**Kick-off: six-axis industrial robot arm for loading machines**

Our customer runs its own machining lines, and its fitters pay for every stoppage out of their own budget. They want a six-axis robot arm on a pedestal to move castings and bars between machines. We plan 300 a year.

**Work**
- Payload is 50 kg at the tool flange, tool included. Its centre of gravity may lie 150 mm ahead of the flange and 150 mm off its axis.
- The wrist centre must reach 1,750 mm horizontally from the swivel axis, over 260° of swivel.
- The three main axes must manage 100°/s and the three wrist axes 180°/s.
- Repeatability is ±0.5 mm.
- Duty is two shifts a day for ten years.
- Include a first gripper for round bars of up to 5 kg. With its hoses fitted, the tool must still turn 150° each way.

**Site**
- The robot must bolt down within a 900 mm square of floor. Its base must stand at least 550 mm up, clear of the conveyors.
- Installed mass must stay under 1,000 kg.
- Expect 5 to 40 °C, oil mist and coolant splashes.

**Must fit**
- Tool flange: ISO 9409-1-100-6-M8.
- The customer's control cabinets: 200 V three-phase, with three servo amplifiers of 20 A (60 A peak), three of 6 A (18 A peak), and 24 V.
- Air at 6 bar through 6 mm hose.

**Safety and repair**
- If current or air fails, the arm must stay where it is and the gripper must keep its bar.
- The customer's fitters must be able to change any motor within an hour, without taking the arm's joints apart.

**Cost**
Build cost should stay under €30,000 without the cabinet. Processes and suppliers are open.

---

## What 50 kg asks of each axis

The payload weighs 490 N. At the brief's limits its centre lies 340 mm beyond the wrist centre and 150 mm off axis, a lever of 372 mm. That puts 182 N m on J4 and J5, and 74 N m on J6. The wrist's own weight adds about 14 N m to J4 and J5. Link masses are estimates: lower arm 43 kg, elbow with its drives 45 kg, forearm 16 kg, wrist 14 kg.

- J2, arm level: (50 + 45 + 16 + 14) × 9.81 × 0.75, plus 160 for the arm itself, is about 1,080 N m.
- J3, forearm level: 490 × 1.355, plus 215 for forearm and wrist, is about 880 N m.
- J1 at full stretch: the payload makes 50 × 2.31² = 267 kg m², and with the links I estimate 430. Reaching 100°/s in half a second takes 430 × 3.49 = 1,500 N m.

## Keeping the motors off the arm

| Choice | Taken | Rejected |
|---|---|---|
| J3 drive | At the shoulder, through crank and rod | At the elbow: motor and reducer weigh 36 kg, so J2 holds 36 × 9.81 × 0.75 = 265 N m more |
| Wrist drives | Three motors behind the elbow, nested shafts | Motors at the wrist: 13 kg × 9.81 × 1.015 = 129 N m more on J3, and motors in the coolant |
| Lower arm, elbow, forearm, wrist | Sand-cast aluminium | Iron: the same lower arm weighs about 2.6 times as much. Die casting: 300 a year must pay for large dies |
| Pedestal | Two crossed plate webs, welded | Cast column: a pattern 600 mm tall for a piece that needs little machining |

The price is a crank, a rod and eight bevel gears. The cost aim settles sand casting and the plate pedestal.

## Reach with a parallelogram

The shoulder lies 300 mm ahead of the swivel axis. The lower arm is 750 mm long, and the forearm runs 1,015 mm forward, 140 mm above the elbow. A parallelogram can't stretch out straight, so the controller keeps J2 less J3 within 133°. With the arm 60° forward, the wrist centre reaches 300 + 650 + 1,024 = 1,974 mm.

## Motors and ratios

| Axis | Need, N m | Motor × ratio, N m | Axis rating, N m | Speed, °/s | Motor rpm |
|---|---|---|---|---|---|
| J1 | 1,500 | 12 × 150 = 1,800 | 1,500 | 120 | 3,000 |
| J2 | 1,080 | 20 × 145 = 2,900 | 1,500, by current limit | 120 | 2,900 |
| J3 | 880 | 20 × 145 = 2,900 | 1,500, by current limit | 120 | 2,900 |
| J4 | 196 | 3.2 × 88.6 = 283 | 210 | 220 | 3,250 |
| J5 | 196 | 3.2 × 93.2 = 298 | 210 | 220 | 3,420 |
| J6 | 74 | 3.2 × 64.5 = 206 | 150 | 320 | 3,440 |

The large motors may run to 3,000 rpm and the wrist motors to 3,500. The shoulder motors give 20 N m up to 2,000 rpm; at 2,900 their 4.2 kW leave 13.8 N m, or 2,000 N m on the axis, which is still enough. Every motor has a brake that falls in without current.

## The rod's force and where it goes

Crank and rod close to 20° when folded. At J3's peak of 3,000 N m the rod then carries 3,000 / (0.29 × sin 20°) = 30 kN.

- **Pin.** The force acts 16 mm from the journal's shoulder. 30,000 × 16 / 4,209 mm³ gives 114 MPa in the Ø35 journal, so the pin is quenched and tempered 42CrMo4.
- **Support bearing.** The crank steps round the rod, so that the rod lies within 1 mm of the plane of a 100 × 140 × 20 ball bearing. The force then hardly tilts the crank.
- **Pivots.** Elbow and rod ends run on preloaded taper roller pairs, without play.

## Three drives through one forearm

J4's reducer turns the whole forearm. A Ø25 tube inside it drives J5, and a Ø12 shaft inside the tube drives J6. Shims set each bevel mesh, and the pairs are lapped to 0.06 mm of backlash.

The spur pairs are 80:28, 75:33 and 70:38, all on 81 mm centres. Each pinion therefore passes the gears between it and its motor: J4's tip radius is 22.5 mm, and 81 − 57.75 leaves 23.25 mm. Each wrist motor comes out alone.

## Pieces, materials and processes

| Pieces | Material | Process and what it asks |
|---|---|---|
| Pedestal plates, webs | S235 | Cut from plate, welded; threads cut afterwards |
| Base, turret, crank, link rod | Ductile iron EN-GJS-600-3 | Sand cast, 3 mm of stock on machined faces |
| Lower arm, elbow, forearm, wrist castings | A356 | Sand cast and cored, even walls |
| Rod pins | 42CrMo4 | Turned |
| Spur gears, pinions | 16MnCr5 | Hobbed, case-hardened, ground |
| Drive shafts, caps, tool flange, jaws | C45 | Turned, ground or milled |
| Motor plates, drum, reducer cover | 6061-T6 | Turned |
| Covers and boxes | DC01 | Laser-cut, bent; 2 mm inside radius on 2 mm sheet |

Motors, reducers, bearings, bevel gears, seals, valve, cylinder and collision sensor are bought.

## Leads through a swivel that turns 300°

The trunk is 42 mm thick and climbs through a tube of 52 mm bore in the hollow J1 reducer. It hangs loose for about 1 m, so ±150° twists it by an estimated 155° a metre; its leads are specified for 180°. No motor lead crosses J4. Air and sensor leads run along a boom above the forearm and drop to the tool.

## Building and mending it

The parallelogram is closed on a bench and lowered between the turret's cheeks. The reducers then go in from outside, and their outputs take it up. Each gearbox has a grease nipple and an outlet plug, and each axis a gauge-pin hole for zeroing.

Shoulder motors come off sideways. Their brakes go with them, so the arm must be propped first. Adjustable props for the 1,080 and 880 N m above must ship with every robot: they bear 1,080 / 0.75 = 1,440 N under the elbow and 880 / 1.015 = 867 N under the wrist. So must a stand for the tool, which drops when a wrist motor comes off. Neither is in the model yet. The J1 motor stands in the turret's well, under the linkage and beside the harness. Whether it comes out past them has to be tried.

## Check against the brief

| Target | Verdict |
|---|---|
| 50 kg at the stated offset | Met for static torque on every axis; structure under "two shifts" |
| Reach 1,750 mm | Met: 1,974 mm |
| Swivel 260° | Met: 300° |
| 100 and 180°/s | Met: 120, and 220 or more |
| ±0.5 mm | To be tested |
| Two shifts, ten years | Not shown: reducer and bearing lives and the fatigue of castings and rod pins have to be worked out, then tested |
| 5 kg bars | Met at rest for a bar held near its middle: at a friction of 0.1 the V jaws hold 290 × 0.1 × 2.4 = 70 N against 49 N of weight; fast moves to be tested |
| Tool turns 150° each way with hoses | To be tested; about 180° expected |
| 900 mm square | Met: floor plate 810 mm |
| Base 550 mm up | Met: 660 mm |
| Under 1,000 kg | About 900 kg estimated; to be weighed |
| 5 to 40 °C, mist, splashes | To be tested; gearboxes and pivots are sealed |
| Flange, amplifiers, 24 V, air | Flange: met, six M8 and a dowel on 100 mm, pilot 63 mm. Air: met, fittings for 6 mm hose and 10 bar. Amplifiers: the motors' currents must be checked against 20 and 6 A, and 60 and 18 A at peak. 24 V: brakes and valve need 4.5 A; the customer must say whether the cabinets give it |
| Holds on failure | Arm: met, by motor brakes: 35 × 145 = 5,075 N m against 1,080 on J2 and 880 on J3, and on J4, the tightest, 4 × 88.6 = 354 against 196. Gripper: missed. The detented valve and the check valve at the cylinder keep the bar only while the trapped air holds, and how long is to be tested; a spring must also close the jaws, as trapped air leaks away in time, and a wider cylinder must open them. At a friction of 0.1 an oily bar held upright in the V jaws takes 49 / (0.1 × 2.4) = 204 N of spring, and this cylinder opens with only 290 × (1 − 16² / 25²) = 171 N; both are still to be sized |
| Motor change in an hour | To be tested, J1 above all |
| €30,000 | Not costed; quotes for castings and drives are needed before release. Sand patterns, plate pedestal and bought drives serve it |

Trade-offs I accept, and points that stay open:
- In normal work the lower arm is the tightest piece. I estimate 58 MPa at the 2,450 N m of J2's reducer, against a fatigue limit near 60, and 142 MPa at the motor's peak of 6,000 N m, against a yield of 165. J2's amplifier is therefore set to 1,500 N m, peaks included: 58 × 1,500 / 2,450 = 36 MPa. That leaves 420 N m to speed up a level arm, so cycles get longer.
- 2,450 N m is high for a shoulder reducer of this size; its supplier must confirm it.
- Should that limit fail, J2 can press its forward stop with (6,000 + 940) / 0.146 = 47.5 kN. I estimate 300 MPa at the foot of the stop's cast post, so the iron is EN-GJS-600-3, which yields at 370.
- The bumpers absorb about 20 J. That stops a jogged axis, not a runaway at full speed, after which the stop is renewed and the axis inspected. Catching a runaway is missed: J1 to J3 need crushable stops that catch them at full speed and load, on J1 430 × 2.09² / 2 = 940 J plus the motor's share, and so do the lower arm's own bumpers, which limit J2 against J3. Their size, the posts behind them and any travel that J2 and J3 lose to the longer stroke have to be worked out.
- Only J1 has an overtravel switch. Whether J2 and J3 need one too is open, and the risk assessment must settle it before release.
- Friction alone must hold J5's reducer case. At 520 N m each of its eight M5 screws must resist 520 / 0.061 / 8 = 1.07 kN. At a friction of 0.1 that takes 10.7 kN of preload, which calls for grade 12.9; how much of it the joint keeps, with sealant on its faces, has to be worked out. All cap screws are of that grade, so that none can be mixed up.
- The J6 shaft should whirl only above 2,500 rpm, by estimate, and works at up to 1,870.

The model that follows still lacks the jaw spring with its wider cylinder, the crushable stops, the props and the tool stand. We won't release it for building until all of them are in.

design.py (build123d, millimetres) builds the pieces and their assembly, and ends with product, the parts list, where each made piece names the folder of its shop programs. Its other words: bodies: what moves as one, the first standing still; joins: how the copies of a body hold; joints: a tree, each at 0 in the pose drawn; flexible: thin and springy; loops: pins that close a linkage; couples: gears, screws, belts and cables; followers: pushed along until they touch; cables: drawn only; order: each copy with the way it comes from, and how far; show: about six seconds of the product at work; stands: false if it is held, hung or bolted down; mounted: what a wall, door or bench holds; yearly: how many are made in a year; spec: the ratings, loads, sizes and flows of such a product; drives: what moves each axis; tools: tool points with their payload; tolerances: datums, sizes and fits that matter, by piece. Part 1 of 6:

FILE: design.py
"""Six-axis handling robot of the 50 kg class with a parallelogram link, on its pedestal, with hose boom and gripper."""

import math
from functools import cache
from typing import NamedTuple

from build123d import *


# ---------------------------------------------------------------- axes and pose
PEDESTAL_H = 660
SHOULDER_X, SHOULDER_Z = -300, 650  # J2 and J3, from the swivel axis and the feet
ARM_L, ARM_ANGLE = 750, 10
CRANK_L, CRANK_ANGLE = 290, -10  # crank and elbow tail
FORE_UP, FORE_L = 140, 1015  # from the elbow up to the forearm's axis, and along it to the wrist centre
FLANGE_DROP = 190  # wrist centre to tool flange

# ---------------------------------------------------------------- shop standards
PITCH = {3: 0.5, 4: 0.7, 5: 0.8, 6: 1, 8: 1.25, 10: 1.5, 12: 1.75, 16: 2, 20: 2.5}
CLEAR = {3: 3.4, 4: 4.5, 5: 5.5, 6: 6.6, 8: 9, 10: 11, 12: 13.5, 16: 17.5, 20: 22}
HEAD = {3: 5.5, 4: 7, 5: 8.5, 6: 10, 8: 13, 10: 16, 12: 18, 16: 24, 20: 30}  # ISO 4762
PAN = {3: 5.6, 4: 8, 5: 9.5, 6: 12}  # ISO 7045
SOCKET = {3: 2.5, 4: 3, 5: 4, 6: 5, 8: 6, 10: 8, 12: 10, 16: 14, 20: 17}
COUNTERBORE = {4: 8, 5: 10, 6: 11, 8: 15, 10: 18, 12: 20}
ARM_GAUGE, WRIST_GAUGE = 10, 5  # zeroing pins of J1 to J3, and of J4 to J6
KEY = {4: (4, 2.5, 1.8), 5: (5, 3, 2.3), 6: (6, 3.5, 2.8), 8: (7, 4, 3.3), 10: (8, 5, 3.3)}  # DIN 6885, by width: height, depth in shaft, depth in hub
STOCK = 3  # machining stock on castings
DRAFT = 1
LEAD = 0.5  # lead-in chamfer
EDGE_BREAK = 0.5  # on the cut edges that a hand meets, where a piece is too large to tumble
CAST_BREAK = STOCK + 1  # a chamfer cast round a face, of which 1 is left when the face is cut
ROOT_FILLET = 0.8  # at the axle's shoulder
SLIP = 0.04  # play of a pilot or a sliding seat, off the shaft
WIDE_SLIP = 0.1  # the same, on pilots over 100 across
PUSH = 0.02  # play in a cone that slides as its preload is set: g6
PRESS = 0.08  # interference of a pressed sleeve
NIP = 0.02  # interference of a bearing's ring: k6 journals, N7 bores
POINT, REAM_POINT = (math.tan(math.radians(90 - angle / 2)) for angle in (140, 118))  # a drill's point, per radius; of the one before a reamer
SHEET = 2  # covers: thickness and inner bend radius
CLINCH = {4: (5.4, 7.9), 5: (6.4, 8.7)}  # self-clinching nuts: shank and body
# Cap screws are of grade 12.9
# Every screw is fitted with thread locker; joint faces and open threads of a grease chamber get liquid sealant, which has no thickness here
# Each gearbox has a nipple and, across from it, an outlet whose M8 plug is out while it is greased; the pivots' bearings are packed for life
# Seal lips, dowels, keys and end caps stand at their nominal sizes, without the grip that they have as sold

UP, DOWN, REAR, FRONT, FAR, NEAR = (Vector(*v) for v in ((0, 0, 1), (0, 0, -1), (1, 0, 0), (-1, 0, 0), (0, 1, 0), (0, -1, 0)))
SIDES = (NEAR, FAR)
LOW = (Align.CENTER, Align.CENTER, Align.MIN)


# ---------------------------------------------------------------- features that the shop cuts; out points at the tool
class Holes(NamedTuple):
    spots: list
    out: Vector
    d: float
    depth: float
    kind: str = "drill"  # drill, tap or ream
    blind: bool = False
    sink: tuple = ()  # counterbore: diameter, depth; a depth of 0 is a countersink

    def point(self):
        return REAM_POINT if self.kind == "ream" else POINT

    def cutters(self):
        r = self.d / 2
        core = r - PITCH[self.d] / 2 if self.kind == "tap" else r - 0.1 * (self.kind == "ream")
        tip = self.depth + (2.5 * PITCH[self.d] if self.kind == "tap" else 1.5 * (self.kind == "ream"))
        mouth = [(0, 1), (r, 1)]
        if self.sink:
            wide, deep = self.sink[0] / 2, self.sink[1]
            mouth = [(0, 1), (wide, 1), (wide, -deep), (r, -deep or r - wide)]
        end = [(r, -self.depth), (core, -self.depth), (core, -tip), (0, -tip - core * self.point())] if self.blind else [(r, -self.depth - 1), (0, -self.depth - 1)]
        hole = lathe_solid(list(dict.fromkeys(mouth + end)))
        return [facing(p, self.out) * hole for p in self.spots]

    def heads(self, lift=0):
        """Where screw heads bear: on the counterbore's floor, or lift above the mouth."""
        return [facing(Vector(p) + self.out * (lift or -(self.sink or (0, 0))[1]), self.out) for p in self.spots]


class Seat(NamedTuple):
    """A bore or recess from its mouth; cored is the diameter that is open already, and the floor has stock from ledge outward."""
    at: Vector
    out: Vector
    d: float
    depth: float
    cored: float = 0
    lead: float = LEAD
    ledge: float = 0

    def cutters(self):
        r = self.d / 2
        return [facing(self.at, self.out) * lathe_solid(list(dict.fromkeys([(0, STOCK + 1), (r + self.lead, STOCK + 1), (r + self.lead, 0), (r, -self.lead), (r, -self.depth), (0, -self.depth)])))]


class Flat(NamedTuple):
    """A face taken down to size: round (a diameter, open inside cored) or oblong (two sides)."""
    at: Vector
    out: Vector
    size: object
    cored: float = 0
    stock: float = STOCK

    def cutters(self):
        if isinstance(self.size, tuple):
            w, h = self.size
            return [facing(self.at, self.out) * Pos(-w / 2, -h / 2) * Solid.make_box(w, h, self.stock + 1)]
        return [facing(self.at, self.out) * Solid.make_cylinder(self.size / 2, self.stock + 1)]


class Groove(NamedTuple):
    """A ring groove between two diameters, from at into the piece."""
    at: Vector
    out: Vector
    inner: float
    outer: float
    depth: float

    def cutters(self):
        return [facing(self.at, self.out) * lathe_solid([(self.inner / 2, 0), (self.outer / 2, 0), (self.outer / 2, -self.depth), (self.inner / 2, -self.depth)])]


class Keyway(NamedTuple):
    """A closed keyway on the +x side of a shaft along z."""
    shaft: float
    z: float
    w: int
    length: float

    def place(self):
        return facing((self.shaft / 2 - KEY[self.w][1], 0, self.z), REAR, UP)

    def cutters(self):
        return [self.place() * key(self.w, self.length)]


class HubKeyway(NamedTuple):
    bore: float
    w: int
    z0: float
    z1: float

    def cutters(self):
        return [block(0, self.bore / 2 + KEY[self.w][2], -self.w / 2, self.w / 2, self.z0, self.z1)]


class Flange(NamedTuple):
    """A sheet's flange: its bend starts on the line p to q, and the legs (angle, flat length) lie to the right of it."""
    p: tuple
    q: tuple
    legs: list


def tapped(spots, out, d, depth, blind=True):
    return Holes(spots, out, d, depth, "tap", blind)


def clear(spots, out, m, depth, sunk=0):
    return Holes(spots, out, CLEAR[m], depth, sink=(COUNTERBORE[m], sunk) if sunk else ())


def clinched(spots, out, m, depth):
    return Holes(spots, out, CLINCH[m][0], depth)


def reamed(spots, out, d, depth, blind=True):
    return Holes(spots, out, d, depth, "ream", blind)


def zeroing(at, out, gauge, depth, blind=True):
    """Each axis has two such holes, one in either link. They are in line at the axis's zero only, where one gauge pin passes through the first into the second"""
    return reamed([at], out, gauge, depth, blind)


def machine(features):
    add([cutter for feature in features for cutter in feature.cutters()], mode=Mode.SUBTRACT)


# ---------------------------------------------------------------- places and plain shapes
def polar(r, angle):
    return r * math.cos(math.radians(angle)), r * math.sin(math.radians(angle))


def facing(at, z, x=None):
    return Plane(origin=at, z_dir=z, x_dir=x or (FAR if abs(Vector(z).X) > 0.9 else REAR)).location


def ring(centre, axis, r, n, start=0, step=None):
    """n points round an axis, counted from x (from y, round the x axis)."""
    u, v = (FAR, UP) if axis.X else (REAR, UP) if axis.Y else (REAR, FAR)
    return [Vector(centre) + u * a + v * b for a, b in (polar(r, start + k * (step or 360 / n)) for k in range(n))]


def circle_of(z, r, n, start=0):
    return ring((0, 0, z), UP, r, n, start)


def block(x0, x1, y0, y1, z0, z1):
    return Solid.make_box(abs(x1 - x0), abs(y1 - y0), abs(z1 - z0), Plane(origin=(min(x0, x1), min(y0, y1), min(z0, z1))))


def rod(at, along, d, length):
    return Solid.make_cylinder(d / 2, length, Plane(origin=at, z_dir=along))


def lathe_solid(outline):
    return Solid.revolve(Face(Wire.make_polygon([(r, 0, z) for r, z in outline])), 360, Axis.Z)


def eased(outline, lead=LEAD):
    """An (r, z) outline, counter-clockwise, with its square outer corners chamfered."""
    points, out = [Vector(p) for p in outline], []
    for a, b, c in zip(points[-1:] + points, points, points[1:] + points[:1]):
        u, v = (b - a).normalized(), (c - b).normalized()
        square = b.X > 0 and u.cross(v).Z > 0.99 and min((b - a).length, (c - b).length) > 2.5 * lead
        out += [b - u * lead, b + v * lead] if square else [b]
    return [(round(p.X, 3), round(p.Y, 3)) for p in out]


def steps(outside, inside=(), lead=LEAD):
    """The outline of a turned piece from its outer and inner steps, each (diameter, from, to) with z rising."""
    bore = [(d / 2, z) for d, *ends in inside or [(0, outside[0][1], outside[-1][2])] for z in ends]
    return eased(list(dict.fromkeys([(d / 2, z) for d, *ends in outside for z in ends] + bore[::-1])), lead)


def outline_of(points):
    """A face from corners (x, y) or (x, y, radius)."""
    with BuildSketch() as sketch:
        Polygon(*[p[:2] for p in points], align=None)
        for x, y, r in (p for p in points if len(p) > 2):
            fillet(sketch.vertices().sort_by_distance((x, y, 0))[0], r)
    face = sketch.face()
    return face if face.normal_at().Z > 0 else -face


def oblong(x0, x1, y0, y1, r):
    return outline_of([(x0, y0, r), (x1, y0, r), (x1, y1, r), (x0, y1, r)])


def disc(x, y, r):
    return Face(Wire.make_circle(r, Plane(origin=(x, y, 0))))


def across(face, y0, y1, draft=0, edge=0):
    """A side-view outline drawn out from y0 to y1; with draft it narrows toward y1, where edge rounds it."""
    side = Plane.XZ.offset(-y0) * face
    with BuildPart() as prism:
        extrude(side if y1 < y0 else -side, abs(y1 - y0), taper=draft)
        if edge:
            fillet(prism.faces().sort_by(Axis.Y)[0 if y1 < y0 else -1].edges(), edge)
    return prism.solid()


def lengthwise(face, x0, x1, edge=0):
    """An end-view outline (y, z) drawn out from x0 to x1; edge rounds it at x0."""
    with BuildPart() as prism:
        extrude(Plane.YZ.offset(x0) * face, x1 - x0)
        if edge:
            fillet(prism.faces().sort_by(Axis.X)[0].edges(), edge)
    return prism.solid()


def about(at, axis, outline):
    return facing(at, axis) * lathe_solid(outline)


def turned(outline, features=(), roots=(), root_r=ROOT_FILLET):
    """roots are the inner corners (r, z) of loaded shoulders, which are rounded."""
    with BuildPart() as piece:
        with BuildSketch(Plane.XZ) as section:
            Polygon(*outline, align=None)
            for root in roots:
                fillet(section.vertices().sort_by_distance(root)[0], root_r)
        revolve(axis=Axis.Z)
        if features:
            machine(features)
    return piece.part


def plate(face, t, features=(), flanges=()):
    """A piece of sheet or plate on z = 0, with its flanges bent at a radius of one thickness."""
    with BuildPart() as sheet:
        extrude(face, t)
        for p, q, legs in flanges:
            along, half = (Vector(q) - Vector(p)).normalized(), (Vector(q) - Vector(p)).length / 2
            root = Plane(origin=(Vector(p) + Vector(q)) / 2, x_dir=along.cross(UP))
            add(root * block(0, 3 * t, -half - t, half + t, 0, t), mode=Mode.SUBTRACT)  # bend relief
            for angle, length in legs:
                edge = root * Face(Wire.make_polygon([(0, -half, 0), (0, half, 0), (0, half, t), (0, -half, t)]))
                centre = 2 * t if angle > 0 else -t
                revolve(edge, Axis(root.origin + root.z_dir * centre, root.y_dir * -math.copysign(1, angle)), abs(angle))
                root = Plane(root.location * Pos(0, 0, centre) * Rot(0, -angle, 0) * Pos(0, 0, -centre))
                add(root * block(0, length, -half, half, 0, t))
                root = Plane(root.location * Pos(length, 0, 0))
        if features:
            machine(features)
    return sheet.part


def edges_broken(cut_plate, edges, t):
    """A plate with these edges of its outline chamfered on both faces."""
    with BuildPart() as piece:
        add(cut_plate)
        chamfer([piece.edges().sort_by_distance(edge @ 0.5 + UP * z)[0] for edge in edges for z in (0, t)], EDGE_BREAK)
    return piece.part


def machined(casting, features):
    with BuildPart() as piece:
        add(casting)
        machine(features)
    return piece.part


# ---------------------------------------------------------------- gears
PRESSURE = math.radians(20)
BACKLASH, BEVEL_BACKLASH = 0.05, 0.03  # off the teeth of each gear: a pair has twice as much


def half_tooth(module, teeth, r, backlash):
    """Half the angle that an involute tooth fills at radius r."""
    flank = math.acos(min(1, module * teeth / 2 * math.cos(PRESSURE) / r))
    return (math.pi * module / 2 - backlash) / (module * teeth) + math.tan(PRESSURE) - PRESSURE - math.tan(flank) + flank


def spur_gear(outline, module, teeth, z0, z1, features):
    pitch_r = module * teeth / 2
    root, form = pitch_r - 1.25 * module, pitch_r - 0.85 * module
    flank = [(r, half_tooth(module, teeth, r, BACKLASH)) for r in (form, pitch_r, pitch_r + module)]
    foot = (root, min(flank[0][1] + 0.22 * module / root, 0.9 * math.pi / teeth))

    def at(k, side, r, angle):
        return Vector(*polar(r, 360 * k / teeth + side * math.degrees(angle)), z0)

    edges = []
    for k in range(teeth):
        left, right = ([at(k, side, *p) for p in flank] for side in (-1, 1))
        edges += [Edge.make_line(at(k, -1, *foot), left[0]), Edge.make_three_point_arc(*left), Edge.make_line(left[-1], right[-1]), Edge.make_three_point_arc(*right[::-1]),
                  Edge.make_line(right[0], at(k, 1, *foot)), Edge.make_line(at(k, 1, *foot), at(k + 1, -1, *foot))]
    with BuildPart() as gear:
        add(turned(outline))
        extrude(Face(Wire.make_circle(pitch_r + 2 * module, Plane.XY.offset(z0)), [Wire(edges)]), z1 - z0, dir=UP, mode=Mode.SUBTRACT)
        machine(features)
    return gear.part


MESH_SHIM, MESH_SHIMS = 0.5, {12: 16, 25: 32}  # under each bevel gear, picked to set its mesh; bore: outside


class Bevel(NamedTuple):
    """A straight bevel gear on +z with its apex at the origin and its shim ending at back; a tooth and the keyway lie on +x."""
    teeth: int
    cone: float
    back: float
    hub: float
    bore: float
    key_z: float
    neck: float = 0  # the hub's end is turned down to this, where a circlip's lugs stand round it
    module: float = 1.5
    width: float = 7

    def set_screw(self):
        return tapped([(-self.hub / 2, 0, self.back - (9 if self.neck else 4.5))], FRONT, 4, (self.hub - self.bore) / 2, False)


def bevel_gear(size, pocket=()):
    m, cone = size.module, math.radians(size.cone)
    heel, virtual = m * size.teeth / 2 / math.sin(cone), size.teeth / math.cos(cone)
    toe = 1 - size.width / heel

    def on_cone(height, side=0.0):
        return Vector(heel * math.sin(cone) + height * math.cos(cone), side, heel * math.cos(cone) - height * math.sin(cone))

    flank = [(r * math.cos(a) - m * virtual / 2, r * math.sin(a)) for r in (m * (virtual / 2 + h) for h in (-1.6, -0.6, -0.1, 0.4, 0.95)) for a in [half_tooth(m, virtual, r, BEVEL_BACKLASH)]]
    section = [on_cone(h, -w) for h, w in flank] + [on_cone(h, w) for h, w in flank[::-1]]
    tooth = Solid.make_loft([Wire.make_polygon([p * f for p in section]) for f in (toe + 0.003, 0.997)], ruled=True)
    root, under = on_cone(-1.25 * m), on_cone(-2 * m)
    front, back = under.Z * toe, size.back - MESH_SHIM
    bore = pocket or [(size.bore / 2, back), (size.bore / 2, front)]
    hub_end = [(size.hub / 2, back - 3), (size.neck / 2, back - 3), (size.neck / 2, back - 0.5)] if size.neck else [(size.hub / 2, back - 0.5)]
    with BuildPart() as gear:
        add(lathe_solid([(under.X * toe, front), (root.X * toe, root.Z * toe), (root.X, root.Z), (under.X, under.Z), (size.hub / 2, under.Z), *hub_end,
                         (size.bore / 2 + 1.8, back - 0.5), (size.bore / 2 + 1.8, back), *bore, (bore[-1][0], front)][:None if pocket else -1]))
        with PolarLocations(0, size.teeth):
            add(tooth)
        machine([HubKeyway(size.bore, 4, bore[1][1] if pocket else 0, size.back), size.set_screw()])
    return gear.part


# ---------------------------------------------------------------- standard parts
@cache
def cap_screw(d, length):
    with BuildPart() as screw:
        add(lathe_solid([(0, -length), (0.45 * d, -length), (d / 2, 0.05 * d - length), (d / 2, 0), (HEAD[d] / 2, 0), (HEAD[d] / 2, 0.9 * d), (HEAD[d] / 2 - 0.1 * d, d), (0, d)]))
        with BuildSketch(Plane.XY.offset(d)):
            RegularPolygon(SOCKET[d] / 2, 6, major_radius=False)
        extrude(amount=-0.55 * d, mode=Mode.SUBTRACT)
    return screw.part


@cache
def pan_screw(d, length):
    with BuildPart() as screw:
        add(lathe_solid([(0, -length), (0.4 * d, -length), (d / 2, 0.12 * d - length), (d / 2, 0), (PAN[d] / 2, 0), (PAN[d] / 2, 0.35 * d), (0.6 * d, 0.77 * d), (0, 0.77 * d)]))
        with Locations((0, 0, 0.77 * d)):
            Box(d, 0.2 * d, d, mode=Mode.SUBTRACT)
            Box(0.2 * d, d, d, mode=Mode.SUBTRACT)
    return screw.part


def countersunk_screw(d, length):
    with BuildPart() as screw:
        add(lathe_solid([(0, -length), (d / 2, -length), (d / 2, -0.62 * d), (1.12 * d, 0), (0, 0)]))
        with BuildSketch():
            RegularPolygon(d / 3, 6, major_radius=False)
        extrude(amount=-0.4 * d, mode=Mode.SUBTRACT)
    return screw.part


@cache
def set_screw(d, length):
    with BuildPart() as screw:
        add(lathe_solid([(0, -length), (0.35 * d, -length), (d / 2, 0.15 * d - length), (d / 2, 0), (0, 0)]))
        with BuildSketch():
            RegularPolygon(d / 4, 6, major_radius=False)
        extrude(amount=-d / 2, mode=Mode.SUBTRACT)
    return screw.part


def hexagon(af, d, height):
    with BuildPart() as nut:
        with BuildSketch():
            RegularPolygon(af / 2, 6, major_radius=False)
            Circle(d / 2, mode=Mode.SUBTRACT)
        extrude(amount=height)
    return nut.part


THICK_WASHER = {5: (5.3, 15, 2), 6: (6.4, 17, 3), 10: (10.5, 28, 4), 16: (17, 40, 6)}  # DIN 7349 for M5, DIN 6340 for the others


def washer(d, outer, t):
    return turned([(d / 2, 0), (outer / 2, 0), (outer / 2, t), (d / 2, t)])


def shim(d, outer, t):
    """DIN 988; its outside is d12, so it drops into a bore of its size."""
    return washer(d, outer - 0.2, t)


def clinch_nut(m):
    shank, body = CLINCH[m]
    return turned([(m / 2, -0.9), (shank / 2, -0.9), (shank / 2, 0), (body / 2, 0), (body / 2, 2), (m / 2, 2)])


def make_clinch_stud():
    return turned([(0, 0), (3, 0), (3, 11.4), (2.4, 12), (0, 12)])


TOOTHED_WASHER = (6.4, 11, 0.7)  # DIN 6798 A, pressed flat
LUG_T, LUG_END = 1.7, Vector(18, 0, 2.75)  # ring terminal for 6 mm2 and M6


def make_earth_lug():
    with BuildPart() as lug:
        extrude(outline_of([(-5, -5, 4.9), (5, -5), (11, -2), (11, 2), (5, 5), (-5, 5, 4.9)]) - disc(0, 0, 3.2), LUG_T)
        add(rod(LUG_END, FRONT, 5.5, 8))
        add(rod(LUG_END, FRONT, 3.8, 6), mode=Mode.SUBTRACT)
    return lug.part


SADDLE_T, SADDLE_W, SADDLE_EAR = 3, 16, 9
TRUNK_D, BRANCH_D = 42, 25  # the harness in the swivel, and in the arm


class Saddle(NamedTuple):
    """A rubber-lined clamp over a bundle that runs along its y axis"""
    place: Location
    d: float

    def spots(self, z=0):
        return [(self.place * Pos(a * (self.d / 2 + SADDLE_EAR), 0, z)).position for a in (-1, 1)]

    def screws(self):
        return clear(self.spots(SADDLE_T), Plane(self.place).z_dir, 5, SADDLE_T)

    def middle(self, *along):
        return [(self.place * Pos(0, y, self.d / 2)).position for y in along]


def cable_clamp(d):
    def hoop(r):
        return outline_of([(-r, 0), (r, 0), (r, d / 2 + r, r - 0.2), (-r, d / 2 + r, r - 0.2)])

    end = d / 2 + SADDLE_EAR + 6
    with BuildPart() as clamp:
        extrude(oblong(-end, end, -SADDLE_W / 2, SADDLE_W / 2, 4), SADDLE_T)
        add(across(hoop(d / 2 + SADDLE_T), -SADDLE_W / 2, SADDLE_W / 2))
        add(across(hoop(d / 2), -SADDLE_W, SADDLE_W), mode=Mode.SUBTRACT)
        machine([Saddle(Location(), d).screws()])
    return clamp.part


def dowel(d, length):
    return turned(steps([(d, 0, length)]))


# A bought reducer or sensor is centred by its pilot. The pins round the pilot are diamond pins, whose two lands take torque and leave the radius free
DIAMOND_PINS = {6: (9, 10), 8: (12, 8), 10: (15, 15), 12: (20, 20)}  # by diameter: length of the pressed shank, and of the head with its collar
DIAMOND_COLLAR = 2  # its thickness, and how much wider it is than the pin


def diamond_pin(d):
    """The collar stands on z = 0, and the head's lands lie on the y axis."""
    (shank, head), land, waist = DIAMOND_PINS[d], d / 4, 2 * d / 3
    with BuildPart() as pin:
        add(turned(steps([(d + NIP / 2, -shank, 0), (d + DIAMOND_COLLAR, 0, DIAMOND_COLLAR), (d - PUSH, DIAMOND_COLLAR, head)])))
        with BuildSketch(Plane.XY.offset(DIAMOND_COLLAR)):
            Circle(d)
            Polygon(*[(a * x, a * y) for a in (1, -1) for x, y in ((land / 2, -d / 2), (waist / 2, 0), (land / 2, d / 2))], align=None, mode=Mode.SUBTRACT)
        extrude(amount=head, mode=Mode.SUBTRACT)
    return pin.part


def over_pins(holes, **changes):
    """The holes that go over diamond pins; a recess traps each collar."""
    return holes._replace(sink=(holes.d + DIAMOND_COLLAR + 1, DIAMOND_COLLAR + 0.1), **changes)


@cache
def key(w, length):
    with BuildPart() as piece:
        with BuildSketch():
            SlotOverall(length, w)
        extrude(amount=KEY[w][0])
    return piece.solid()


@cache
def ball_ring(d, outer, w, inner):
    race = d + 0.32 * (outer - d)
    return turned(steps([(race, 0, w)], [(d, 0, w)], 0.3) if inner else steps([(outer, 0, w)], [(race + 0.5, 0, w)], 0.3))


@cache
def taper_ring(d, outer, w, inner):
    """Cup, or cone with its rollers; the cup's back lies on z = 0."""
    small, slope, cup = outer / 2 - 0.24 * (outer - d), 0.28, 0.77 * w
    if inner:
        return turned(eased([(d / 2, 0.3), (small - 0.1, 0.3), (small + slope * (cup - 0.3) - 0.1, cup), (small + slope * cup - 1, w - 2), (d / 2 + 4.5, w - 2), (d / 2 + 4.5, w), (d / 2, w)], 1))
    return turned(eased([(small, 0), (outer / 2, 0), (outer / 2, cup), (small + slope * cup, cup)]))


@cache
def shaft_seal(d, outer, w):
    """The air side lies on z = 0."""
    r, h = d / 2, (outer - d) / 2
    return turned([(r + 0.22 * w, 0), (r + h, 0), (r + h, w), (r + 0.76 * h, w), (r + 0.72 * h, 0.28 * w), (r + 0.36 * w, 0.28 * w), (r + 0.36 * w, 0.95 * w), (r + 0.23 * w, 0.95 * w), (r, 0.72 * w), (r + 0.2 * w, 0.28 * w)])


def o_ring(d, cord):
    with BuildPart() as piece:
        Torus((d + cord) / 2, cord / 2)
    return piece.part


def grommet(hole, wall, bore):
    return turned(steps([(hole + 5, -2, 0), (hole, 0, wall), (hole + 5, wall, wall + 2)], [(bore, -2, wall + 2)]))


def make_end_cap():
    return turned([(0, 0), (12, 0), (12, 7), (10, 7), (10, 2), (0, 2)])


CIRCLIP_T, PLIER_HOLE = 1.75, 2.5
CIRCLIPS = {42: (44.5, 5.9, 4.1, 7.1), 47: (49.5, 6.4, 4.4, 7.3)}  # DIN 472, by bore: groove, height of the lugs, width of the back, gap as fitted


def bore_circlip(groove, lug, back, gap):
    outer = groove / 2
    reach, half = outer - lug + PLIER_HOLE, gap / 2 + PLIER_HOLE
    turn = math.asin(half / reach)
    with BuildPart() as clip:
        with BuildSketch():
            Circle(outer + back)
            with Locations((0, -0.2 * back)):  # the ring thins toward its lugs
                Circle(outer - 0.8 * back, mode=Mode.SUBTRACT)
            with Locations(Rot(0, 0, math.degrees(turn)) * Pos(-gap / 4, -outer)):
                Rectangle(2 * PLIER_HOLE + gap / 2, 2 * lug)
            mirror(about=Plane.YZ)
            Circle(outer, mode=Mode.INTERSECT)
            Rectangle(gap, 2 * outer, align=(Align.CENTER, Align.MAX), mode=Mode.SUBTRACT)
            with Locations(*[(a * half, -reach * math.cos(turn)) for a in (-1, 1)]):
                Circle(PLIER_HOLE / 2, mode=Mode.SUBTRACT)
        extrude(amount=CIRCLIP_T)
    return clip.part


def make_eye_bolt():
    with BuildPart() as bolt:  # DIN 580 M20
        add(lathe_solid([(0, -30), (8.5, -30), (10, -28.5), (10, 0), (20, 0), (20, 6.3), (5, 14), (0, 14)]))
        with Locations(Location((0, 0, 35), (90, 0, 0))):
            Torus(28, 8)
    return bolt.part


def make_grease_nipple():
    with BuildPart() as nipple:  # DIN 71412 A, M6
        add(lathe_solid([(0, -5.5), (3, -5.5), (3, 3), (2.45, 4.4), (2.45, 5.8), (3.25, 6.8), (3.25, 7.9), (1.6, 10.5), (0, 10.5)]))
        with BuildSketch():
            RegularPolygon(3.5, 6, major_radius=False)
        extrude(amount=3)
    return nipple.part


# The controller brakes each axis within its range. A bumper takes 20 J, which stops an axis that is jogged past it (J1 from 17, J2 and J3 from 24 degrees a second);
# after a runaway at full speed the stop is renewed and the axis inspected.
BUMPER_D, BUMPER_H, BUMPER_FOOT = 28, 30, 10  # it gives 12 before its screw's head bears


def make_bumper():
    return turned(steps([(BUMPER_D, 0, BUMPER_H)], [(CLEAR[8], 0, BUMPER_FOOT), (14, BUMPER_FOOT, BUMPER_H)], 1))


# ---------------------------------------------------------------- servo motors: flange face on z = 0, shaft toward +z, sockets toward -y
class Servo(NamedTuple):
    side: float
    flange_t: float
    length: float
    cap_d: float
    cap_l: float
    pilot: float
    bolt_r: float
    bolt: int
    shaft: float
    shoulder: float
    reach: float
    keyway: tuple  # width, length
    end_screw: int
    sockets: tuple  # power, encoder: they differ, so that no plug fits the wrong one

    def bolts(self):
        return clear(circle_of(-self.flange_t, self.bolt_r, 4, 45), DOWN, self.bolt, self.flange_t)

    def key(self):
        return Keyway(self.shaft, self.shoulder + self.keyway[1] / 2 + 3, *self.keyway)

    def end_hole(self):
        return tapped([(0, 0, self.reach)], UP, self.end_screw, 2.5 * self.end_screw)

    def room(self):
        """Rotor, brake and encoder, each as diameter, from, to"""
        brake = 8 - self.length
        return [(0.5 * self.side, brake + 34, -self.flange_t - 8), (0.62 * self.side, brake, brake + 28), (0.62 * self.cap_d, -self.length - 28, -self.length - 6)]


SHOULDER_MOTOR = Servo(208, 22, 139, 90, 68, 180, 115, 12, 35, 6, 55, (10, 32), 8, (32, 28))
SWIVEL_MOTOR = Servo(180, 18, 125, 90, 44, 114.3, 100, 12, 24, 8, 53, (8, 32), 10, SHOULDER_MOTOR.sockets)
WRIST_MOTOR = Servo(86, 10, 160, 88, 68, 70, 50, 6, 14, 5, 40, (5, 25), 6, (17, 14))
PLUGS = dict(zip(("Large plug", "Large encoder plug", "Small plug", "Small encoder plug"), SHOULDER_MOTOR.sockets + WRIST_MOTOR.sockets))
SOCKET_L, SEAM = 8, 0.8


def motor_sockets(size):
    """Power socket and encoder socket."""
    if size is WRIST_MOTOR:
        return [facing((x, -size.side / 2 - 3, -size.length - z), NEAR, UP) for x, z in ((-12.5, 14), (12.5, 37))]
    return [facing((0, -size.side / 2, 42 - size.length), NEAR, UP), facing((0, -size.side * 0.38, -size.length - 22), NEAR, UP)]


def seam(face, z):
    """The groove round a prism of this section where two of its shells meet."""
    centre, reach = face.center(), face.bounding_box().diagonal
    return Solid.extrude(Pos(0, 0, z) * Face(disc(centre.X, centre.Y, reach / 2 + 1).outer_wire(), [face.outer_wire().offset_2d(-SEAM, kind=Kind.INTERSECTION)]), UP * SEAM)


def screw_head(at, out, d):
    """A screw in a bought unit."""
    return about(at, out, [(0, -1), (d / 2, -1), (d / 2, 0.3 * d), (0.4 * d, 0.4 * d), (0.2 * d, 0.4 * d), (0.2 * d, 0.1 * d), (0, 0.1 * d)])


def motor_housing(size):
    half, notch, back = size.side / 2, size.bolt_r * math.sqrt(2) - HEAD[size.bolt] * 0.75 - 2, -size.length
    with BuildPart() as motor:
        corner = 0.1 * size.side
        extrude(outline_of([p for a, b in ((1, 1), (-1, 1), (-1, -1), (1, -1)) for p in [(a * half, b * (half - corner)), (a * (half - corner), b * half)][::a * b]]), -size.flange_t)
        Cylinder((size.pilot - (WIDE_SLIP if size.pilot > 100 else SLIP)) / 2, 4, align=LOW)
        if size is WRIST_MOTOR:  # eight-sided body under a round-ended cap
            flat = notch - half
            body = outline_of([p for a, b in ((1, 1), (-1, 1), (-1, -1), (1, -1)) for p in [(a * half, b * flat, 8), (a * flat, b * half, 8)][::a * b]])
            extrude(body, back)
            add([seam(body, back + 10), block(-10, 10, half - 2, half + 1, back + 10, -size.flange_t - 4)], mode=Mode.SUBTRACT)
            with BuildPart():  # the cap stands a little proud of the body's flats
                with BuildSketch(Plane.XZ):
                    add(outline_of([(0, back), (0, back - size.cap_l), (half + 5, back - size.cap_l, 28), (half + 5, back)]))
                revolve(axis=Axis.Z)
                extrude(Face(body.outer_wire().offset_2d(size.cap_d / 2 - half)), back - size.cap_l, dir=UP, mode=Mode.INTERSECT)
            add(block(-22, 22, -half - 3, -20, back - 45, back - 4))
        else:  # ribbed body with corner channels for the screws, end shield and encoder cap
            arm = 0.62 * half
            quarter = [(half, -arm), (half, arm), (notch - arm, arm), (arm, notch - arm)]
            section = [(x * c - y * s, x * s + y * c) for c, s in ((1, 0), (0, 1), (-1, 0), (0, -1)) for x, y in quarter]
            extrude(outline_of(section), back)
            add(seam(outline_of(section), back + 11), mode=Mode.SUBTRACT)
            add([screw_head(p, DOWN, 6) for p in ring((0, 0, back - 5), UP, size.cap_d / 2 + 4.6, 4, -20, 220 / 3)])
            with PolarLocations(0, 4):
                add([block(half - 5, half + 1, y - 3, y + 3, back + 14, -size.flange_t) for y in (-0.8 * arm, -0.56 * arm, 0.56 * arm, 0.8 * arm)], mode=Mode.SUBTRACT)
                add(rod((half - 9, 0.84 * arm, back), DOWN, 11, 5))
                add([rod((half - 9, 0.84 * arm, back - 2), DOWN, 5, 4), rod((half - 7, arm + 7, -size.flange_t), UP, 7, 12)], mode=Mode.SUBTRACT)
            add(lathe_solid([(0, back), (0, back - size.cap_l), (size.cap_d / 2 - 6, back - size.cap_l), (size.cap_d / 2 - 2, back - size.cap_l + 4), (size.cap_d / 2, back - 5), (size.cap_d / 2 + 9, back - 5), (size.cap_d / 2 + 9, back)]))
            extrude(Plane.XY.offset(back) * outline_of([(-36, -10), (-26, -size.side * 0.38, 5), (26, -size.side * 0.38, 5), (36, -10)]), 6 - size.cap_l)
        add([place * Solid.make_cylinder(d / 2, SOCKET_L) for place, d in zip(motor_sockets(size), size.sockets)])
        (rotor, r0, r1), *fixed = size.room()
        add([rod((0, 0, r0 - 2), UP, rotor + 2, r1 - r0 + 4), *(rod((0, 0, z0), UP, d, z1 - z0) for d, z0, z1 in fixed), rod((0, 0, back - 26), UP, size.shaft + 6.2, size.length + 31)], mode=Mode.SUBTRACT)
        machine([size.bolts()])
    return motor.part


def motor_rotor(size):
    rotor, z0, z1 = size.room()[0]
    return turned(steps([(size.shaft + 6, -size.length - 24, z0), (rotor, z0, z1), (size.shaft + 6, z1, size.shoulder), (size.shaft, size.shoulder, size.reach)]), [size.key(), size.end_hole()])


def motor_insert(size, which):
    """The spring-applied brake (1) or the absolute encoder (2) round the rotor's shaft."""
    d, z0, z1 = size.room()[which]
    return turned(steps([(d, z0, z1)], [(size.shaft + 6.4, z0, z1)]))


def plug_outlet(d):
    """Where the cable leaves an elbow plug of this socket size; it points along +x."""
    return Vector(2.4 * d, 0, 2.2 * d if d in SHOULDER_MOTOR.sockets else 1.6 * d)


def elbow_plug(d):
    end, bend = plug_outlet(d), 0.7 * d
    with BuildPart() as plug:
        with BuildSketch(Plane.XY.offset(end.Z - bend)):
            Circle(d / 2)
        revolve(axis=Axis((bend, 0, end.Z - bend), FAR), revolution_arc=90)
        add(turned(steps([(1.3 * d, 0, SOCKET_L + 0.2 * d), (1.1 * d, SOCKET_L + 0.2 * d, end.Z - bend + 1)])))  # coupling nut
        add(about((0, 0, end.Z), REAR, steps([(1.1 * d, bend - 1, 1.2 * d), (1.3 * d, 1.2 * d, 1.6 * d), (0.75 * d, 1.6 * d, end.X)])))  # cable clamp
        add([block(1.95 * d, 2.3 * d, -0.62 * d, 0.62 * d, end.Z - 0.15 * d, end.Z + 0.15 * d), *[screw_head((2.125 * d, a * 0.49 * d, end.Z + 0.15 * d), UP, 0.2 * d) for a in (-1, 1)]])  # its saddle
        add(rod((0, 0, 0), UP, d, SOCKET_L), mode=Mode.SUBTRACT)
    return plug.part


# ---------------------------------------------------------------- pedestal
FLOOR_SIDE, FLOOR_T, TOP_SIDE, TOP_T = 810, 25, 640, 30
WEB_T, WEB_FOOT, WEB_HEAD, WEB_H = 30, 465, 405, PEDESTAL_H - FLOOR_T - TOP_T
ANCHOR_AT = 365
FOOT_AT, FOOT_SEAT = 250, 28  # four M20 on a square of 500
FOOT_SPOTS = [(a * FOOT_AT, b * FOOT_AT) for a in (-1, 1) for b in (-1, 1)]
FOOT_DOWELS = [(a * (FOOT_AT - 40), FOOT_AT + 6) for a in (1, -1)]  # within the faced pads
FLOOR_PLATE = oblong(-FLOOR_SIDE / 2, FLOOR_SIDE / 2, -FLOOR_SIDE / 2, FLOOR_SIDE / 2, 5)
TOP_PLATE = oblong(-TOP_SIDE / 2, TOP_SIDE / 2, -TOP_SIDE / 2, TOP_SIDE / 2, 5)
LONG_WEB = outline_of([(-WEB_FOOT, 0), (WEB_FOOT, 0), (WEB_HEAD, WEB_H), (-WEB_HEAD, WEB_H)])
SHORT_WEB = outline_of([(WEB_T / 2, 0), (WEB_FOOT, 0), (WEB_HEAD, WEB_H), (WEB_T / 2, WEB_H)])
LONG_WEB_EDGES, SHORT_WEB_EDGES = (web.edges().filter_by(lambda edge: abs(edge.center().X) > WEB_HEAD) for web in (LONG_WEB, SHORT_WEB))  # the others are welded
ANCHOR_HOLES = Holes([(a * ANCHOR_AT, b * ANCHOR_AT, FLOOR_T) for a in (-1, 0, 1) for b in (-1, 0, 1) if a or b], UP, CLEAR[20], FLOOR_T, sink=(32, 0))
TOP_PLATE_HOLES = [tapped([(*p, TOP_T) for p in FOOT_SPOTS], UP, 20, TOP_T, False), Holes([(*p, TOP_T) for p in FOOT_DOWELS], UP, 8, TOP_T, "ream")]


def make_floor_plate():
    return edges_broken(plate(FLOOR_PLATE, FLOOR_T, [ANCHOR_HOLES]), FLOOR_PLATE.edges(), FLOOR_T)


def make_top_plate():
    return edges_broken(plate(TOP_PLATE, TOP_T, TOP_PLATE_HOLES), TOP_PLATE.edges(), TOP_T)


TIE_MOUNT_X, TIE_MOUNT_HALF = (-70, 160), 13


def make_tie_mount():
    with BuildPart() as mount:
        extrude(oblong(-TIE_MOUNT_HALF, TIE_MOUNT_HALF, -TIE_MOUNT_HALF, TIE_MOUNT_HALF, 2), 2)
        extrude(oblong(-6, 6, -6, 6, 1), 5.5)
        with PolarLocations(0, 2, angular_range=180):
            add(block(-7, 7, -2.6, 2.6, 2, 4), mode=Mode.SUBTRACT)
    return mount.part


def make_long_web():
    return edges_broken(plate(LONG_WEB, WEB_T), LONG_WEB_EDGES, WEB_T)


def make_short_web():
    return edges_broken(plate(SHORT_WEB, WEB_T), SHORT_WEB_EDGES, WEB_T)


# ---------------------------------------------------------------- base; heights from its feet
BASE_R, BASE_WALL, FOOT_R, FOOT_T, BASE_RELIEF = 225, 9, 62, 23, 2
RING_R, RING_Z, RING_TOP, RING_HOLE_R = 318, 120, 137, 291
BASE_REAR, BASE_REAR_HALF = 275, 140
DECK_UNDER, DECK_TOP, DECK_T, BAY_FLOOR = 62, 84, 18, 12
CASE_D, CASE_FLANGE_D, CASE_FLANGE_T, CASE_BOLT_R, CARRIER_D = 220, 272, 25, 123, 180  # the three main reducers
SWIVEL_SEAT, SWIVEL_CARRIER_R = 145, 70
TUBE_D, TUBE_BORE, TUBE_TOP, TUBE_FLANGE_T, TUBE_BOLT_R = 60, 52, 238, 6, 37
TUBE_SEAL, SEAL_SHOULDER = (TUBE_D, 80, 8), 68
STOP_Z, STOP_R, STOP_HALF, SWIVEL_STOP = 162, 285, 24, 165  # a bumper lands square on the base's lug at this angle of J1
LUG_SIDE = [Vector(r, -STOP_HALF - gap).rotate(Axis.Z, 180 - SWIVEL_STOP) for r, gap in ((251, 19), (STOP_R - 18, 19), (STOP_R - 18, BUMPER_H), (STOP_R + 16, BUMPER_H))]
SWIVEL_ZERO_X = -268  # the gauge pin goes up through the ring into the stop block
LUG_UNDER, LUG_TOP, LINTEL_Z = RING_TOP - 2.5, STOP_Z + 16, 106
RING_SPOTS = ring((0, 0, RING_TOP), UP, RING_HOLE_R, 29, 40, 10)
SHELF_SPOTS = RING_SPOTS[25:27]
RING_HOLES = Holes([p for p in RING_SPOTS if p not in SHELF_SPOTS], UP, 16, RING_TOP - RING_Z)
CONNECTOR_Z, CONNECTOR_EAR = 70, 129
FOOT_HOLES = clear([(*p, FOOT_SEAT) for p in FOOT_SPOTS], UP, 20, FOOT_SEAT)
DECK_HOLES = clear(circle_of(DECK_UNDER, SWIVEL_CARRIER_R, 12, 15), DOWN, 12, DECK_TOP - DECK_UNDER)
TUBE_TAPS = tapped(circle_of(DECK_UNDER, TUBE_BOLT_R, 4, 45), DOWN, 5, 12)
CONNECTOR_TAPS = tapped([(BASE_REAR, a * CONNECTOR_EAR, CONNECTOR_Z + b * 42) for a in (-1, 1) for b in (-1, 1)], REAR, 6, 12)
BAY_PAD_X, BAY_CLAMP_Z = 236, 59  # in the connector bay
EARTH_TAP, BAY_TAPS = tapped([(BAY_PAD_X, 0, 95)], REAR, 6, 12), tapped([(BAY_PAD_X, side.Y * 18, BAY_CLAMP_Z + 19) for side in SIDES], REAR, 6, 12)
BASE_SADDLE = Saddle(facing((BAY_PAD_X + 21, 0, BAY_CLAMP_Z), DOWN, FAR), TRUNK_D)
BASE_CUTS = [
    EARTH_TAP, BAY_TAPS, zeroing((SWIVEL_ZERO_X, 0, RING_Z), DOWN, ARM_GAUGE, RING_TOP - RING_Z, False), Holes([(0, side.Y * 190, DECK_TOP) for side in SIDES], UP, 8, DECK_T),  # the last two holes drain the deck
    *[Flat(Vector(*p, 0), DOWN, 104) for p in FOOT_SPOTS], Flat(Vector(0, 0, DECK_UNDER), DOWN, 186, 50), DECK_HOLES, TUBE_TAPS,
    *[Flat(Vector(*p, FOOT_SEAT), UP, 50) for p in FOOT_SPOTS], FOOT_HOLES, Holes([(*p, FOOT_T) for p in FOOT_DOWELS], UP, 8, FOOT_T, "ream"),
    Seat(Vector(0, 0, DECK_TOP + 4), UP, CARRIER_D, 4, TUBE_D - 2 * STOCK), Seat(Vector(0, 0, DECK_TOP), UP, TUBE_D, DECK_TOP - DECK_UNDER + 1, TUBE_D - 2 * STOCK),
    RING_HOLES, Holes(SHELF_SPOTS, UP, CLEAR[12], RING_TOP - RING_Z, sink=(27, 0)), CONNECTOR_TAPS]


@cache
def base_casting():
    inside = BASE_R - BASE_WALL
    with BuildPart() as base:
        with BuildSketch(Plane.XY.offset(BASE_RELIEF)) as feet:
            Circle(BASE_R + 10)
            for angle in (45, 135):
                SlotCenterToCenter(2 * math.sqrt(2) * FOOT_AT, 2 * FOOT_R, rotation=angle)
            fillet(feet.vertices().filter_by(lambda v: math.hypot(v.X, v.Y) < BASE_R + 11), 70)
        extrude(amount=FOOT_T - BASE_RELIEF, taper=3)
        fillet(base.faces().sort_by(Axis.Z)[-1].edges(), 7)
        with BuildSketch(Plane.XZ):  # wall and stop ring
            add(outline_of([(0, BASE_RELIEF), (BASE_R + 2, BASE_RELIEF), (BASE_R, RING_Z, 8), (RING_R, RING_Z, 2), (RING_R, RING_TOP, 2), (0, RING_TOP)]))
        revolve(axis=Axis.Z)
        add(block(BASE_REAR, RING_R + 1, -RING_R, RING_R, RING_Z - 1, RING_TOP + 1), mode=Mode.SUBTRACT)
        add(lengthwise(oblong(-BASE_REAR_HALF, BASE_REAR_HALF, BASE_RELIEF + 1, RING_TOP - 1, 12), 150, BASE_REAR))
        with PolarLocations(0, 4, start_angle=45):  # gussets on the feet
            add([across(outline_of([(BASE_R - 8, FOOT_T - 7), (BASE_R + 90, FOOT_T - 7), (BASE_R + 90, FOOT_T - 1), (BASE_R - 8, RING_Z - 19)]), 0, 7 * side.Y, 0, 2.5) for side in SIDES])
        with Locations(*FOOT_SPOTS):
            add(lathe_solid([(0, -STOCK), (48, -STOCK), (50, BASE_RELIEF + 1), (27, FOOT_T - 1), (22, FOOT_SEAT + STOCK), (0, FOOT_SEAT + STOCK)]))
        add([about((-FOOT_AT - 6, side.Y * (FOOT_AT - 44), FOOT_T), UP, [(0, -1), (16, -1), (14, 1), (0, 1)]) for side in SIDES])  # levelling pads
        extrude(Plane.XY.offset(LUG_UNDER) * outline_of([(p.X, p.Y, 2) for p in LUG_SIDE] + [(p.X, -p.Y, 2) for p in LUG_SIDE[::-1]]), LUG_TOP - LUG_UNDER)
        with BuildSketch(Plane.XZ):  # the rooms over and under the deck
            bore = TUBE_D / 2 - STOCK
            add(outline_of([(0, -5), (inside + 2, -5), (inside + 1, DECK_TOP - DECK_T, 8), (98, DECK_TOP - DECK_T, 8), (86, DECK_UNDER - STOCK), (bore, DECK_UNDER - STOCK), (bore, DECK_TOP + STOCK), (CARRIER_D / 2 - STOCK, DECK_TOP + STOCK),
                            (CARRIER_D / 2 - STOCK, DECK_TOP + 4), (100, DECK_TOP + 4), (108, DECK_TOP, 8), (inside, DECK_TOP, 8), (inside, RING_TOP + 1), (0, RING_TOP + 1)]))
        revolve(axis=Axis.Z, mode=Mode.SUBTRACT)
        add(lengthwise(oblong(-100, 100, BAY_FLOOR, 60, 10), 170, BASE_REAR + 1), mode=Mode.SUBTRACT)  # cable way
        with BuildPart(mode=Mode.SUBTRACT):
            add([lengthwise(oblong(-half, half, BAY_FLOOR, RING_TOP - 11, 10), 170, end) for half, end in ((116, BASE_REAR + 1), (126, BASE_REAR - 20))])  # the bay is wider behind its tapped rim
            add([rod((0, 0, 0), UP, 2 * BASE_R + 4, RING_TOP), block(BASE_REAR - 20, BASE_REAR + 2, -120, 120, LINTEL_Z, RING_TOP)], mode=Mode.SUBTRACT)  # a lintel carries the lug
        add(lengthwise(oblong(-32, 32, BAY_CLAMP_Z + 7, LINTEL_Z - 1, 8), BASE_R - 4, BAY_PAD_X))
    return base.part


def make_base():
    return machined(base_casting(), BASE_CUTS)

# the trunk is clamped to this bracket on the bench, and both go into the bay together
BAY_BRACKET_T, BAY_BRACKET_HALF = 3, TRUNK_D / 2 + SADDLE_EAR + 9
BAY_BEND_X = BAY_PAD_X + 2 * BAY_BRACKET_T
BAY_BRACKET = outline_of([(BAY_BEND_X, -BAY_BRACKET_HALF), (BASE_REAR - 7, -BAY_BRACKET_HALF, 4), (BASE_REAR - 7, BAY_BRACKET_HALF, 4), (BAY_BEND_X, BAY_BRACKET_HALF)])
BAY_BRACKET_FLANGES = [Flange((BAY_BEND_X, BAY_BRACKET_HALF), (BAY_BEND_X, -BAY_BRACKET_HALF), [(90, 21)])]
BAY_BRACKET_NUTS = clinched([(p.X, p.Y, BAY_BRACKET_T) for p in BASE_SADDLE.spots()], UP, 5, BAY_BRACKET_T)
BAY_BRACKET_HOLES = [BAY_BRACKET_NUTS, clear([(x + BAY_BRACKET_T, y, z - BAY_CLAMP_Z) for x, y, z in BAY_TAPS.spots], REAR, 6, BAY_BRACKET_T)]


def make_bay_bracket():
    return plate(BAY_BRACKET, BAY_BRACKET_T, BAY_BRACKET_HOLES, BAY_BRACKET_FLANGES)


# J1: hollow cycloidal reducer, carrier fixed to the base, case turning with the turret
SWIVEL_TOP, SWIVEL_INPUT_D, SWIVEL_INPUT_TOP, SWIVEL_INPUT_R = 180, 90, 188, 38
SWIVEL_CASE_HOLES = clear(circle_of(SWIVEL_SEAT - CASE_FLANGE_T, CASE_BOLT_R, 12, 15), DOWN, 10, CASE_FLANGE_T)
SWIVEL_CARRIER_TAPS = tapped(circle_of(DECK_TOP, SWIVEL_CARRIER_R, 12, 15), DOWN, 12, 22)
SWIVEL_INPUT_TAPS = tapped(circle_of(SWIVEL_INPUT_TOP, SWIVEL_INPUT_R, 6), UP, 6, 13)


def make_swivel_reducer_case():
    under = SWIVEL_SEAT - CASE_FLANGE_T
    return turned(steps([(CASE_D, 92, under), (CASE_FLANGE_D, under, SWIVEL_SEAT), (CASE_D - WIDE_SLIP, SWIVEL_SEAT, SWIVEL_TOP)], [(CARRIER_D + 0.1, 92, 160), (CARRIER_D - 19.9, 160, SWIVEL_TOP)]), [SWIVEL_CASE_HOLES])


def make_swivel_reducer_carrier():
    return turned(steps([(CARRIER_D - WIDE_SLIP, DECK_TOP, 159.9), (CARRIER_D - 20, 159.9, SWIVEL_TOP)], [(TUBE_D + 3, DECK_TOP, 112), (SWIVEL_INPUT_D + 8.1, 112, 160.1), (SWIVEL_INPUT_D + 0.1, 160.1, SWIVEL_TOP)]), [SWIVEL_CARRIER_TAPS])


def make_swivel_reducer_input():
    return turned(steps([(SWIVEL_INPUT_D + 8, 112.1, 160), (SWIVEL_INPUT_D - SLIP, 160, SWIVEL_INPUT_TOP)], [(TUBE_D + 3, 112.1, SWIVEL_INPUT_TOP)]), [SWIVEL_INPUT_TAPS])


SWIVEL_MODULE, SWIVEL_TEETH, SWIVEL_PINION_TEETH = 2, 100, 26
SWIVEL_GEAR_Z, SWIVEL_WEB_Z, SWIVEL_GEAR_TOP, SWIVEL_MOTOR_Z = 186, 198, 206, 240
SWIVEL_MOTOR_X = -SWIVEL_MODULE * (SWIVEL_TEETH + SWIVEL_PINION_TEETH) / 2
SWIVEL_GEAR = steps([(SWIVEL_MODULE * (SWIVEL_TEETH + 2), SWIVEL_GEAR_Z, SWIVEL_GEAR_TOP)], [(SWIVEL_INPUT_D, SWIVEL_GEAR_Z, SWIVEL_INPUT_TOP), (TUBE_D + 4, SWIVEL_INPUT_TOP, SWIVEL_WEB_Z), (174, SWIVEL_WEB_Z, SWIVEL_GEAR_TOP)])
SWIVEL_GEAR_HOLES = clear(circle_of(SWIVEL_WEB_Z, SWIVEL_INPUT_R, 6), UP, 6, SWIVEL_WEB_Z - SWIVEL_INPUT_TOP)
SWIVEL_PINION_FROM, SWIVEL_PINION_TO = SWIVEL_MOTOR_Z - SWIVEL_GEAR_TOP - 1, SWIVEL_MOTOR_Z - SWIVEL_GEAR_Z + 1
SWIVEL_PINION = steps([(40, SWIVEL_MOTOR.shoulder, SWIVEL_PINION_FROM), (SWIVEL_MODULE * (SWIVEL_PINION_TEETH + 2), SWIVEL_PINION_FROM, SWIVEL_PINION_TO)], [(SWIVEL_MOTOR.shaft, SWIVEL_MOTOR.shoulder, SWIVEL_PINION_TO)])
SWIVEL_PINION_KEYWAY = HubKeyway(SWIVEL_MOTOR.shaft, 8, SWIVEL_MOTOR.shoulder, SWIVEL_PINION_TO)
TUBE_END, TUBE_FLARE = DECK_UNDER - TUBE_FLANGE_T, 5  # the mouth is flared where the trunk bends into it
CABLE_TUBE = eased([(TUBE_BORE / 2 + TUBE_FLARE, TUBE_END), (44, TUBE_END), (44, DECK_UNDER), *[((TUBE_D - SLIP) / 2, z) for z in (DECK_UNDER, TUBE_TOP)], (TUBE_BORE / 2, TUBE_TOP), (TUBE_BORE / 2, TUBE_END + TUBE_FLARE)], 1)
CABLE_TUBE_HOLES = clear(circle_of(TUBE_END, TUBE_BOLT_R, 4, 45), DOWN, 5, TUBE_FLANGE_T)


def make_swivel_gear():
    return spur_gear(SWIVEL_GEAR, SWIVEL_MODULE, SWIVEL_TEETH, SWIVEL_GEAR_Z, SWIVEL_GEAR_TOP, [SWIVEL_GEAR_HOLES])


def make_swivel_pinion():
    return spur_gear(SWIVEL_PINION, SWIVEL_MODULE, SWIVEL_PINION_TEETH, SWIVEL_PINION_FROM, SWIVEL_PINION_TO, [SWIVEL_PINION_KEYWAY])


def make_cable_tube():
    return turned(CABLE_TUBE, [CABLE_TUBE_HOLES])


# connector box and hood; the box is built on its panel, with x across the robot and y down
BOX_HALF, BOX_HALF_H, BOX_DEEP, HOOD_L, HOOD_LAP, HOOD_H = 118, 63, 90, 140, 20, 131
BEND = 2 * SHEET  # outer radius of a bend
PANEL_X, PANEL_Y = BOX_HALF - BEND, BOX_HALF_H - BEND
PANEL = outline_of([(-PANEL_X, -PANEL_Y), (PANEL_X, -PANEL_Y), (PANEL_X, PANEL_Y), (-PANEL_X, PANEL_Y)])
PANEL_FLANGES = [*[Flange((a * PANEL_X, -a * PANEL_Y), (a * PANEL_X, a * PANEL_Y), [(90, BOX_DEEP - 2 * BEND), (-90, 18)]) for a in (1, -1)],
                 *[Flange((a * PANEL_X, a * PANEL_Y), (-a * PANEL_X, a * PANEL_Y), [(90, BOX_DEEP - BEND - 0.5)]) for a in (1, -1)]]
POWER_D, RECEPTACLE_D, UNION_D, HOSE_D = 63, 40, 12, 6
RECEPTACLE_SPOTS, UNION_SPOT = [(-50, 14, 0), (30, -10, 0)], (85, 30, 0)
POWER, SIGNAL = RECEPTACLE_SPOTS
HOOD_SCREW_Y = (-95, 95)
GLAND_D, GLAND_SPOT, SWITCH_LEAD_D = 16, (SIGNAL[0], 42, 0), 7  # for the switch's lead
EARTH_STUD = Holes([(-95, -30, 0)], DOWN, 6, SHEET)
HOOD_NUTS = [clinched([(y, SHEET - BOX_HALF_H, HOOD_LAP / 2 + 2) for y in HOOD_SCREW_Y], FAR, 4, SHEET), *[clinched([(a * (BOX_HALF - SHEET), 35, HOOD_LAP / 2 + 2)], FRONT * a, 4, SHEET) for a in (-1, 1)]]
BOX_TOP_NUTS = clinched([(y, SHEET - BOX_HALF_H, BOX_DEEP - 32) for y in HOOD_SCREW_Y], FAR, 4, SHEET)
CONNECTOR_BOX_HOLES = [Holes([GLAND_SPOT], DOWN, GLAND_D + 0.5, SHEET), EARTH_STUD, BOX_TOP_NUTS, Holes([POWER], DOWN, POWER_D + 0.5, SHEET), Holes([SIGNAL], DOWN, RECEPTACLE_D + 0.5, SHEET), Holes([UNION_SPOT], DOWN, UNION_D + 0.5, SHEET),
                       clear([(p[1], CONNECTOR_Z - p[2], BOX_DEEP - SHEET) for p in CONNECTOR_TAPS.spots], DOWN, 6, SHEET), *HOOD_NUTS]
HOOD_X = BOX_HALF + SHEET - BEND
HOOD_TOP = outline_of([(-HOOD_X, 0), (HOOD_X, 0), (HOOD_X, HOOD_L), (-HOOD_X, HOOD_L)])
HOOD_FLANGES = [Flange((HOOD_X, 0), (HOOD_X, HOOD_L), [(90, HOOD_H - BEND)]), Flange((-HOOD_X, HOOD_L), (-HOOD_X, 0), [(90, HOOD_H - BEND)])]
HOOD_HOLES = [clear([(y, HOOD_LAP / 2 - 2, 0) for y in HOOD_SCREW_Y], DOWN, 4, SHEET), *[clear([(a * (BOX_HALF + SHEET), HOOD_LAP / 2 - 2, BOX_HALF_H + SHEET + 35)], REAR * a, 4, SHEET) for a in (-1, 1)]]


def make_connector_box():
    return plate(PANEL, SHEET, CONNECTOR_BOX_HOLES, PANEL_FLANGES)


def make_connector_hood():
    return plate(HOOD_TOP, SHEET, HOOD_HOLES, HOOD_FLANGES)


THREAD_L = 16  # of a receptacle or union, behind the panel's face on z = 0


def receptacle(d):
    with BuildPart() as shell:
        add(turned(steps([(d, -THREAD_L, 0), (d + 10, 0, 5), (d - 2, 5, 26)])))
        add(rod((0, 0, 10), UP, d - 10, 17), mode=Mode.SUBTRACT)
        add(block(-1.5, 1.5, d / 2 - 8, d / 2 - 4, 9, 24))  # key
    return shell.part


def make_cable_gland():
    with BuildPart() as gland:
        add(turned(steps([(GLAND_D, -THREAD_L, 22)], [(SWITCH_LEAD_D + 0.2, -THREAD_L, 22)])))
        add([hexagon(20, GLAND_D - 2, 4), Pos(0, 0, 9) * hexagon(20, GLAND_D - 2, 9)])
    return gland.part


def make_hose_union():
    with BuildPart() as union:
        add(turned(steps([(UNION_D, -THREAD_L, 0), (UNION_D - 1, 0, 14)], [(HOSE_D + 0.2, -THREAD_L, 14)])))
        add(hexagon(15, UNION_D - 2, 4))
    return union.part


# overtravel switch on its shelf under the ring
SHELF_T, SHELF_Z, SWITCH_H = 6, 90, 42
SHELF = outline_of([(0, -384, 4), (134, -384, 4), (186, -328, 4), (176, -226, 4), (70, -250, 4), (0, -330, 4)])
SWITCH_X, SWITCH_Y, SWITCH_PIVOT, ROLLER_AT, ROLLER_D = (12, 108), (-378, -336), (22, -352), (-14, -331), 18
SWITCH_SPOTS, SWITCH_HEAD_X = [(44, -370), (100, -344)], 35
SHELF_HOLES = [tapped([(*p, SHELF_T) for p in SWITCH_SPOTS], UP, 5, SHELF_T, False), clear([(p.X, p.Y, SHELF_T) for p in SHELF_SPOTS], UP, 12, SHELF_T)]
SWITCH_HOLES = clear([(*p, SWITCH_H) for p in SWITCH_SPOTS], UP, 5, SWITCH_H, 8)
SHELF_SPACER = steps([(26, 0, RING_Z - SHELF_Z - SHELF_T)], [(CLEAR[12], 0, RING_Z - SHELF_Z - SHELF_T)])
LEVER_Z = STOP_Z - SHELF_Z - SHELF_T - 12
GLAND_END = Vector(SWITCH_X[1] + 28, sum(SWITCH_Y) / 2, SWITCH_H / 2)


def make_switch_shelf():
    return plate(SHELF, SHELF_T, SHELF_HOLES)


def make_shelf_spacer():
    return turned(SHELF_SPACER)
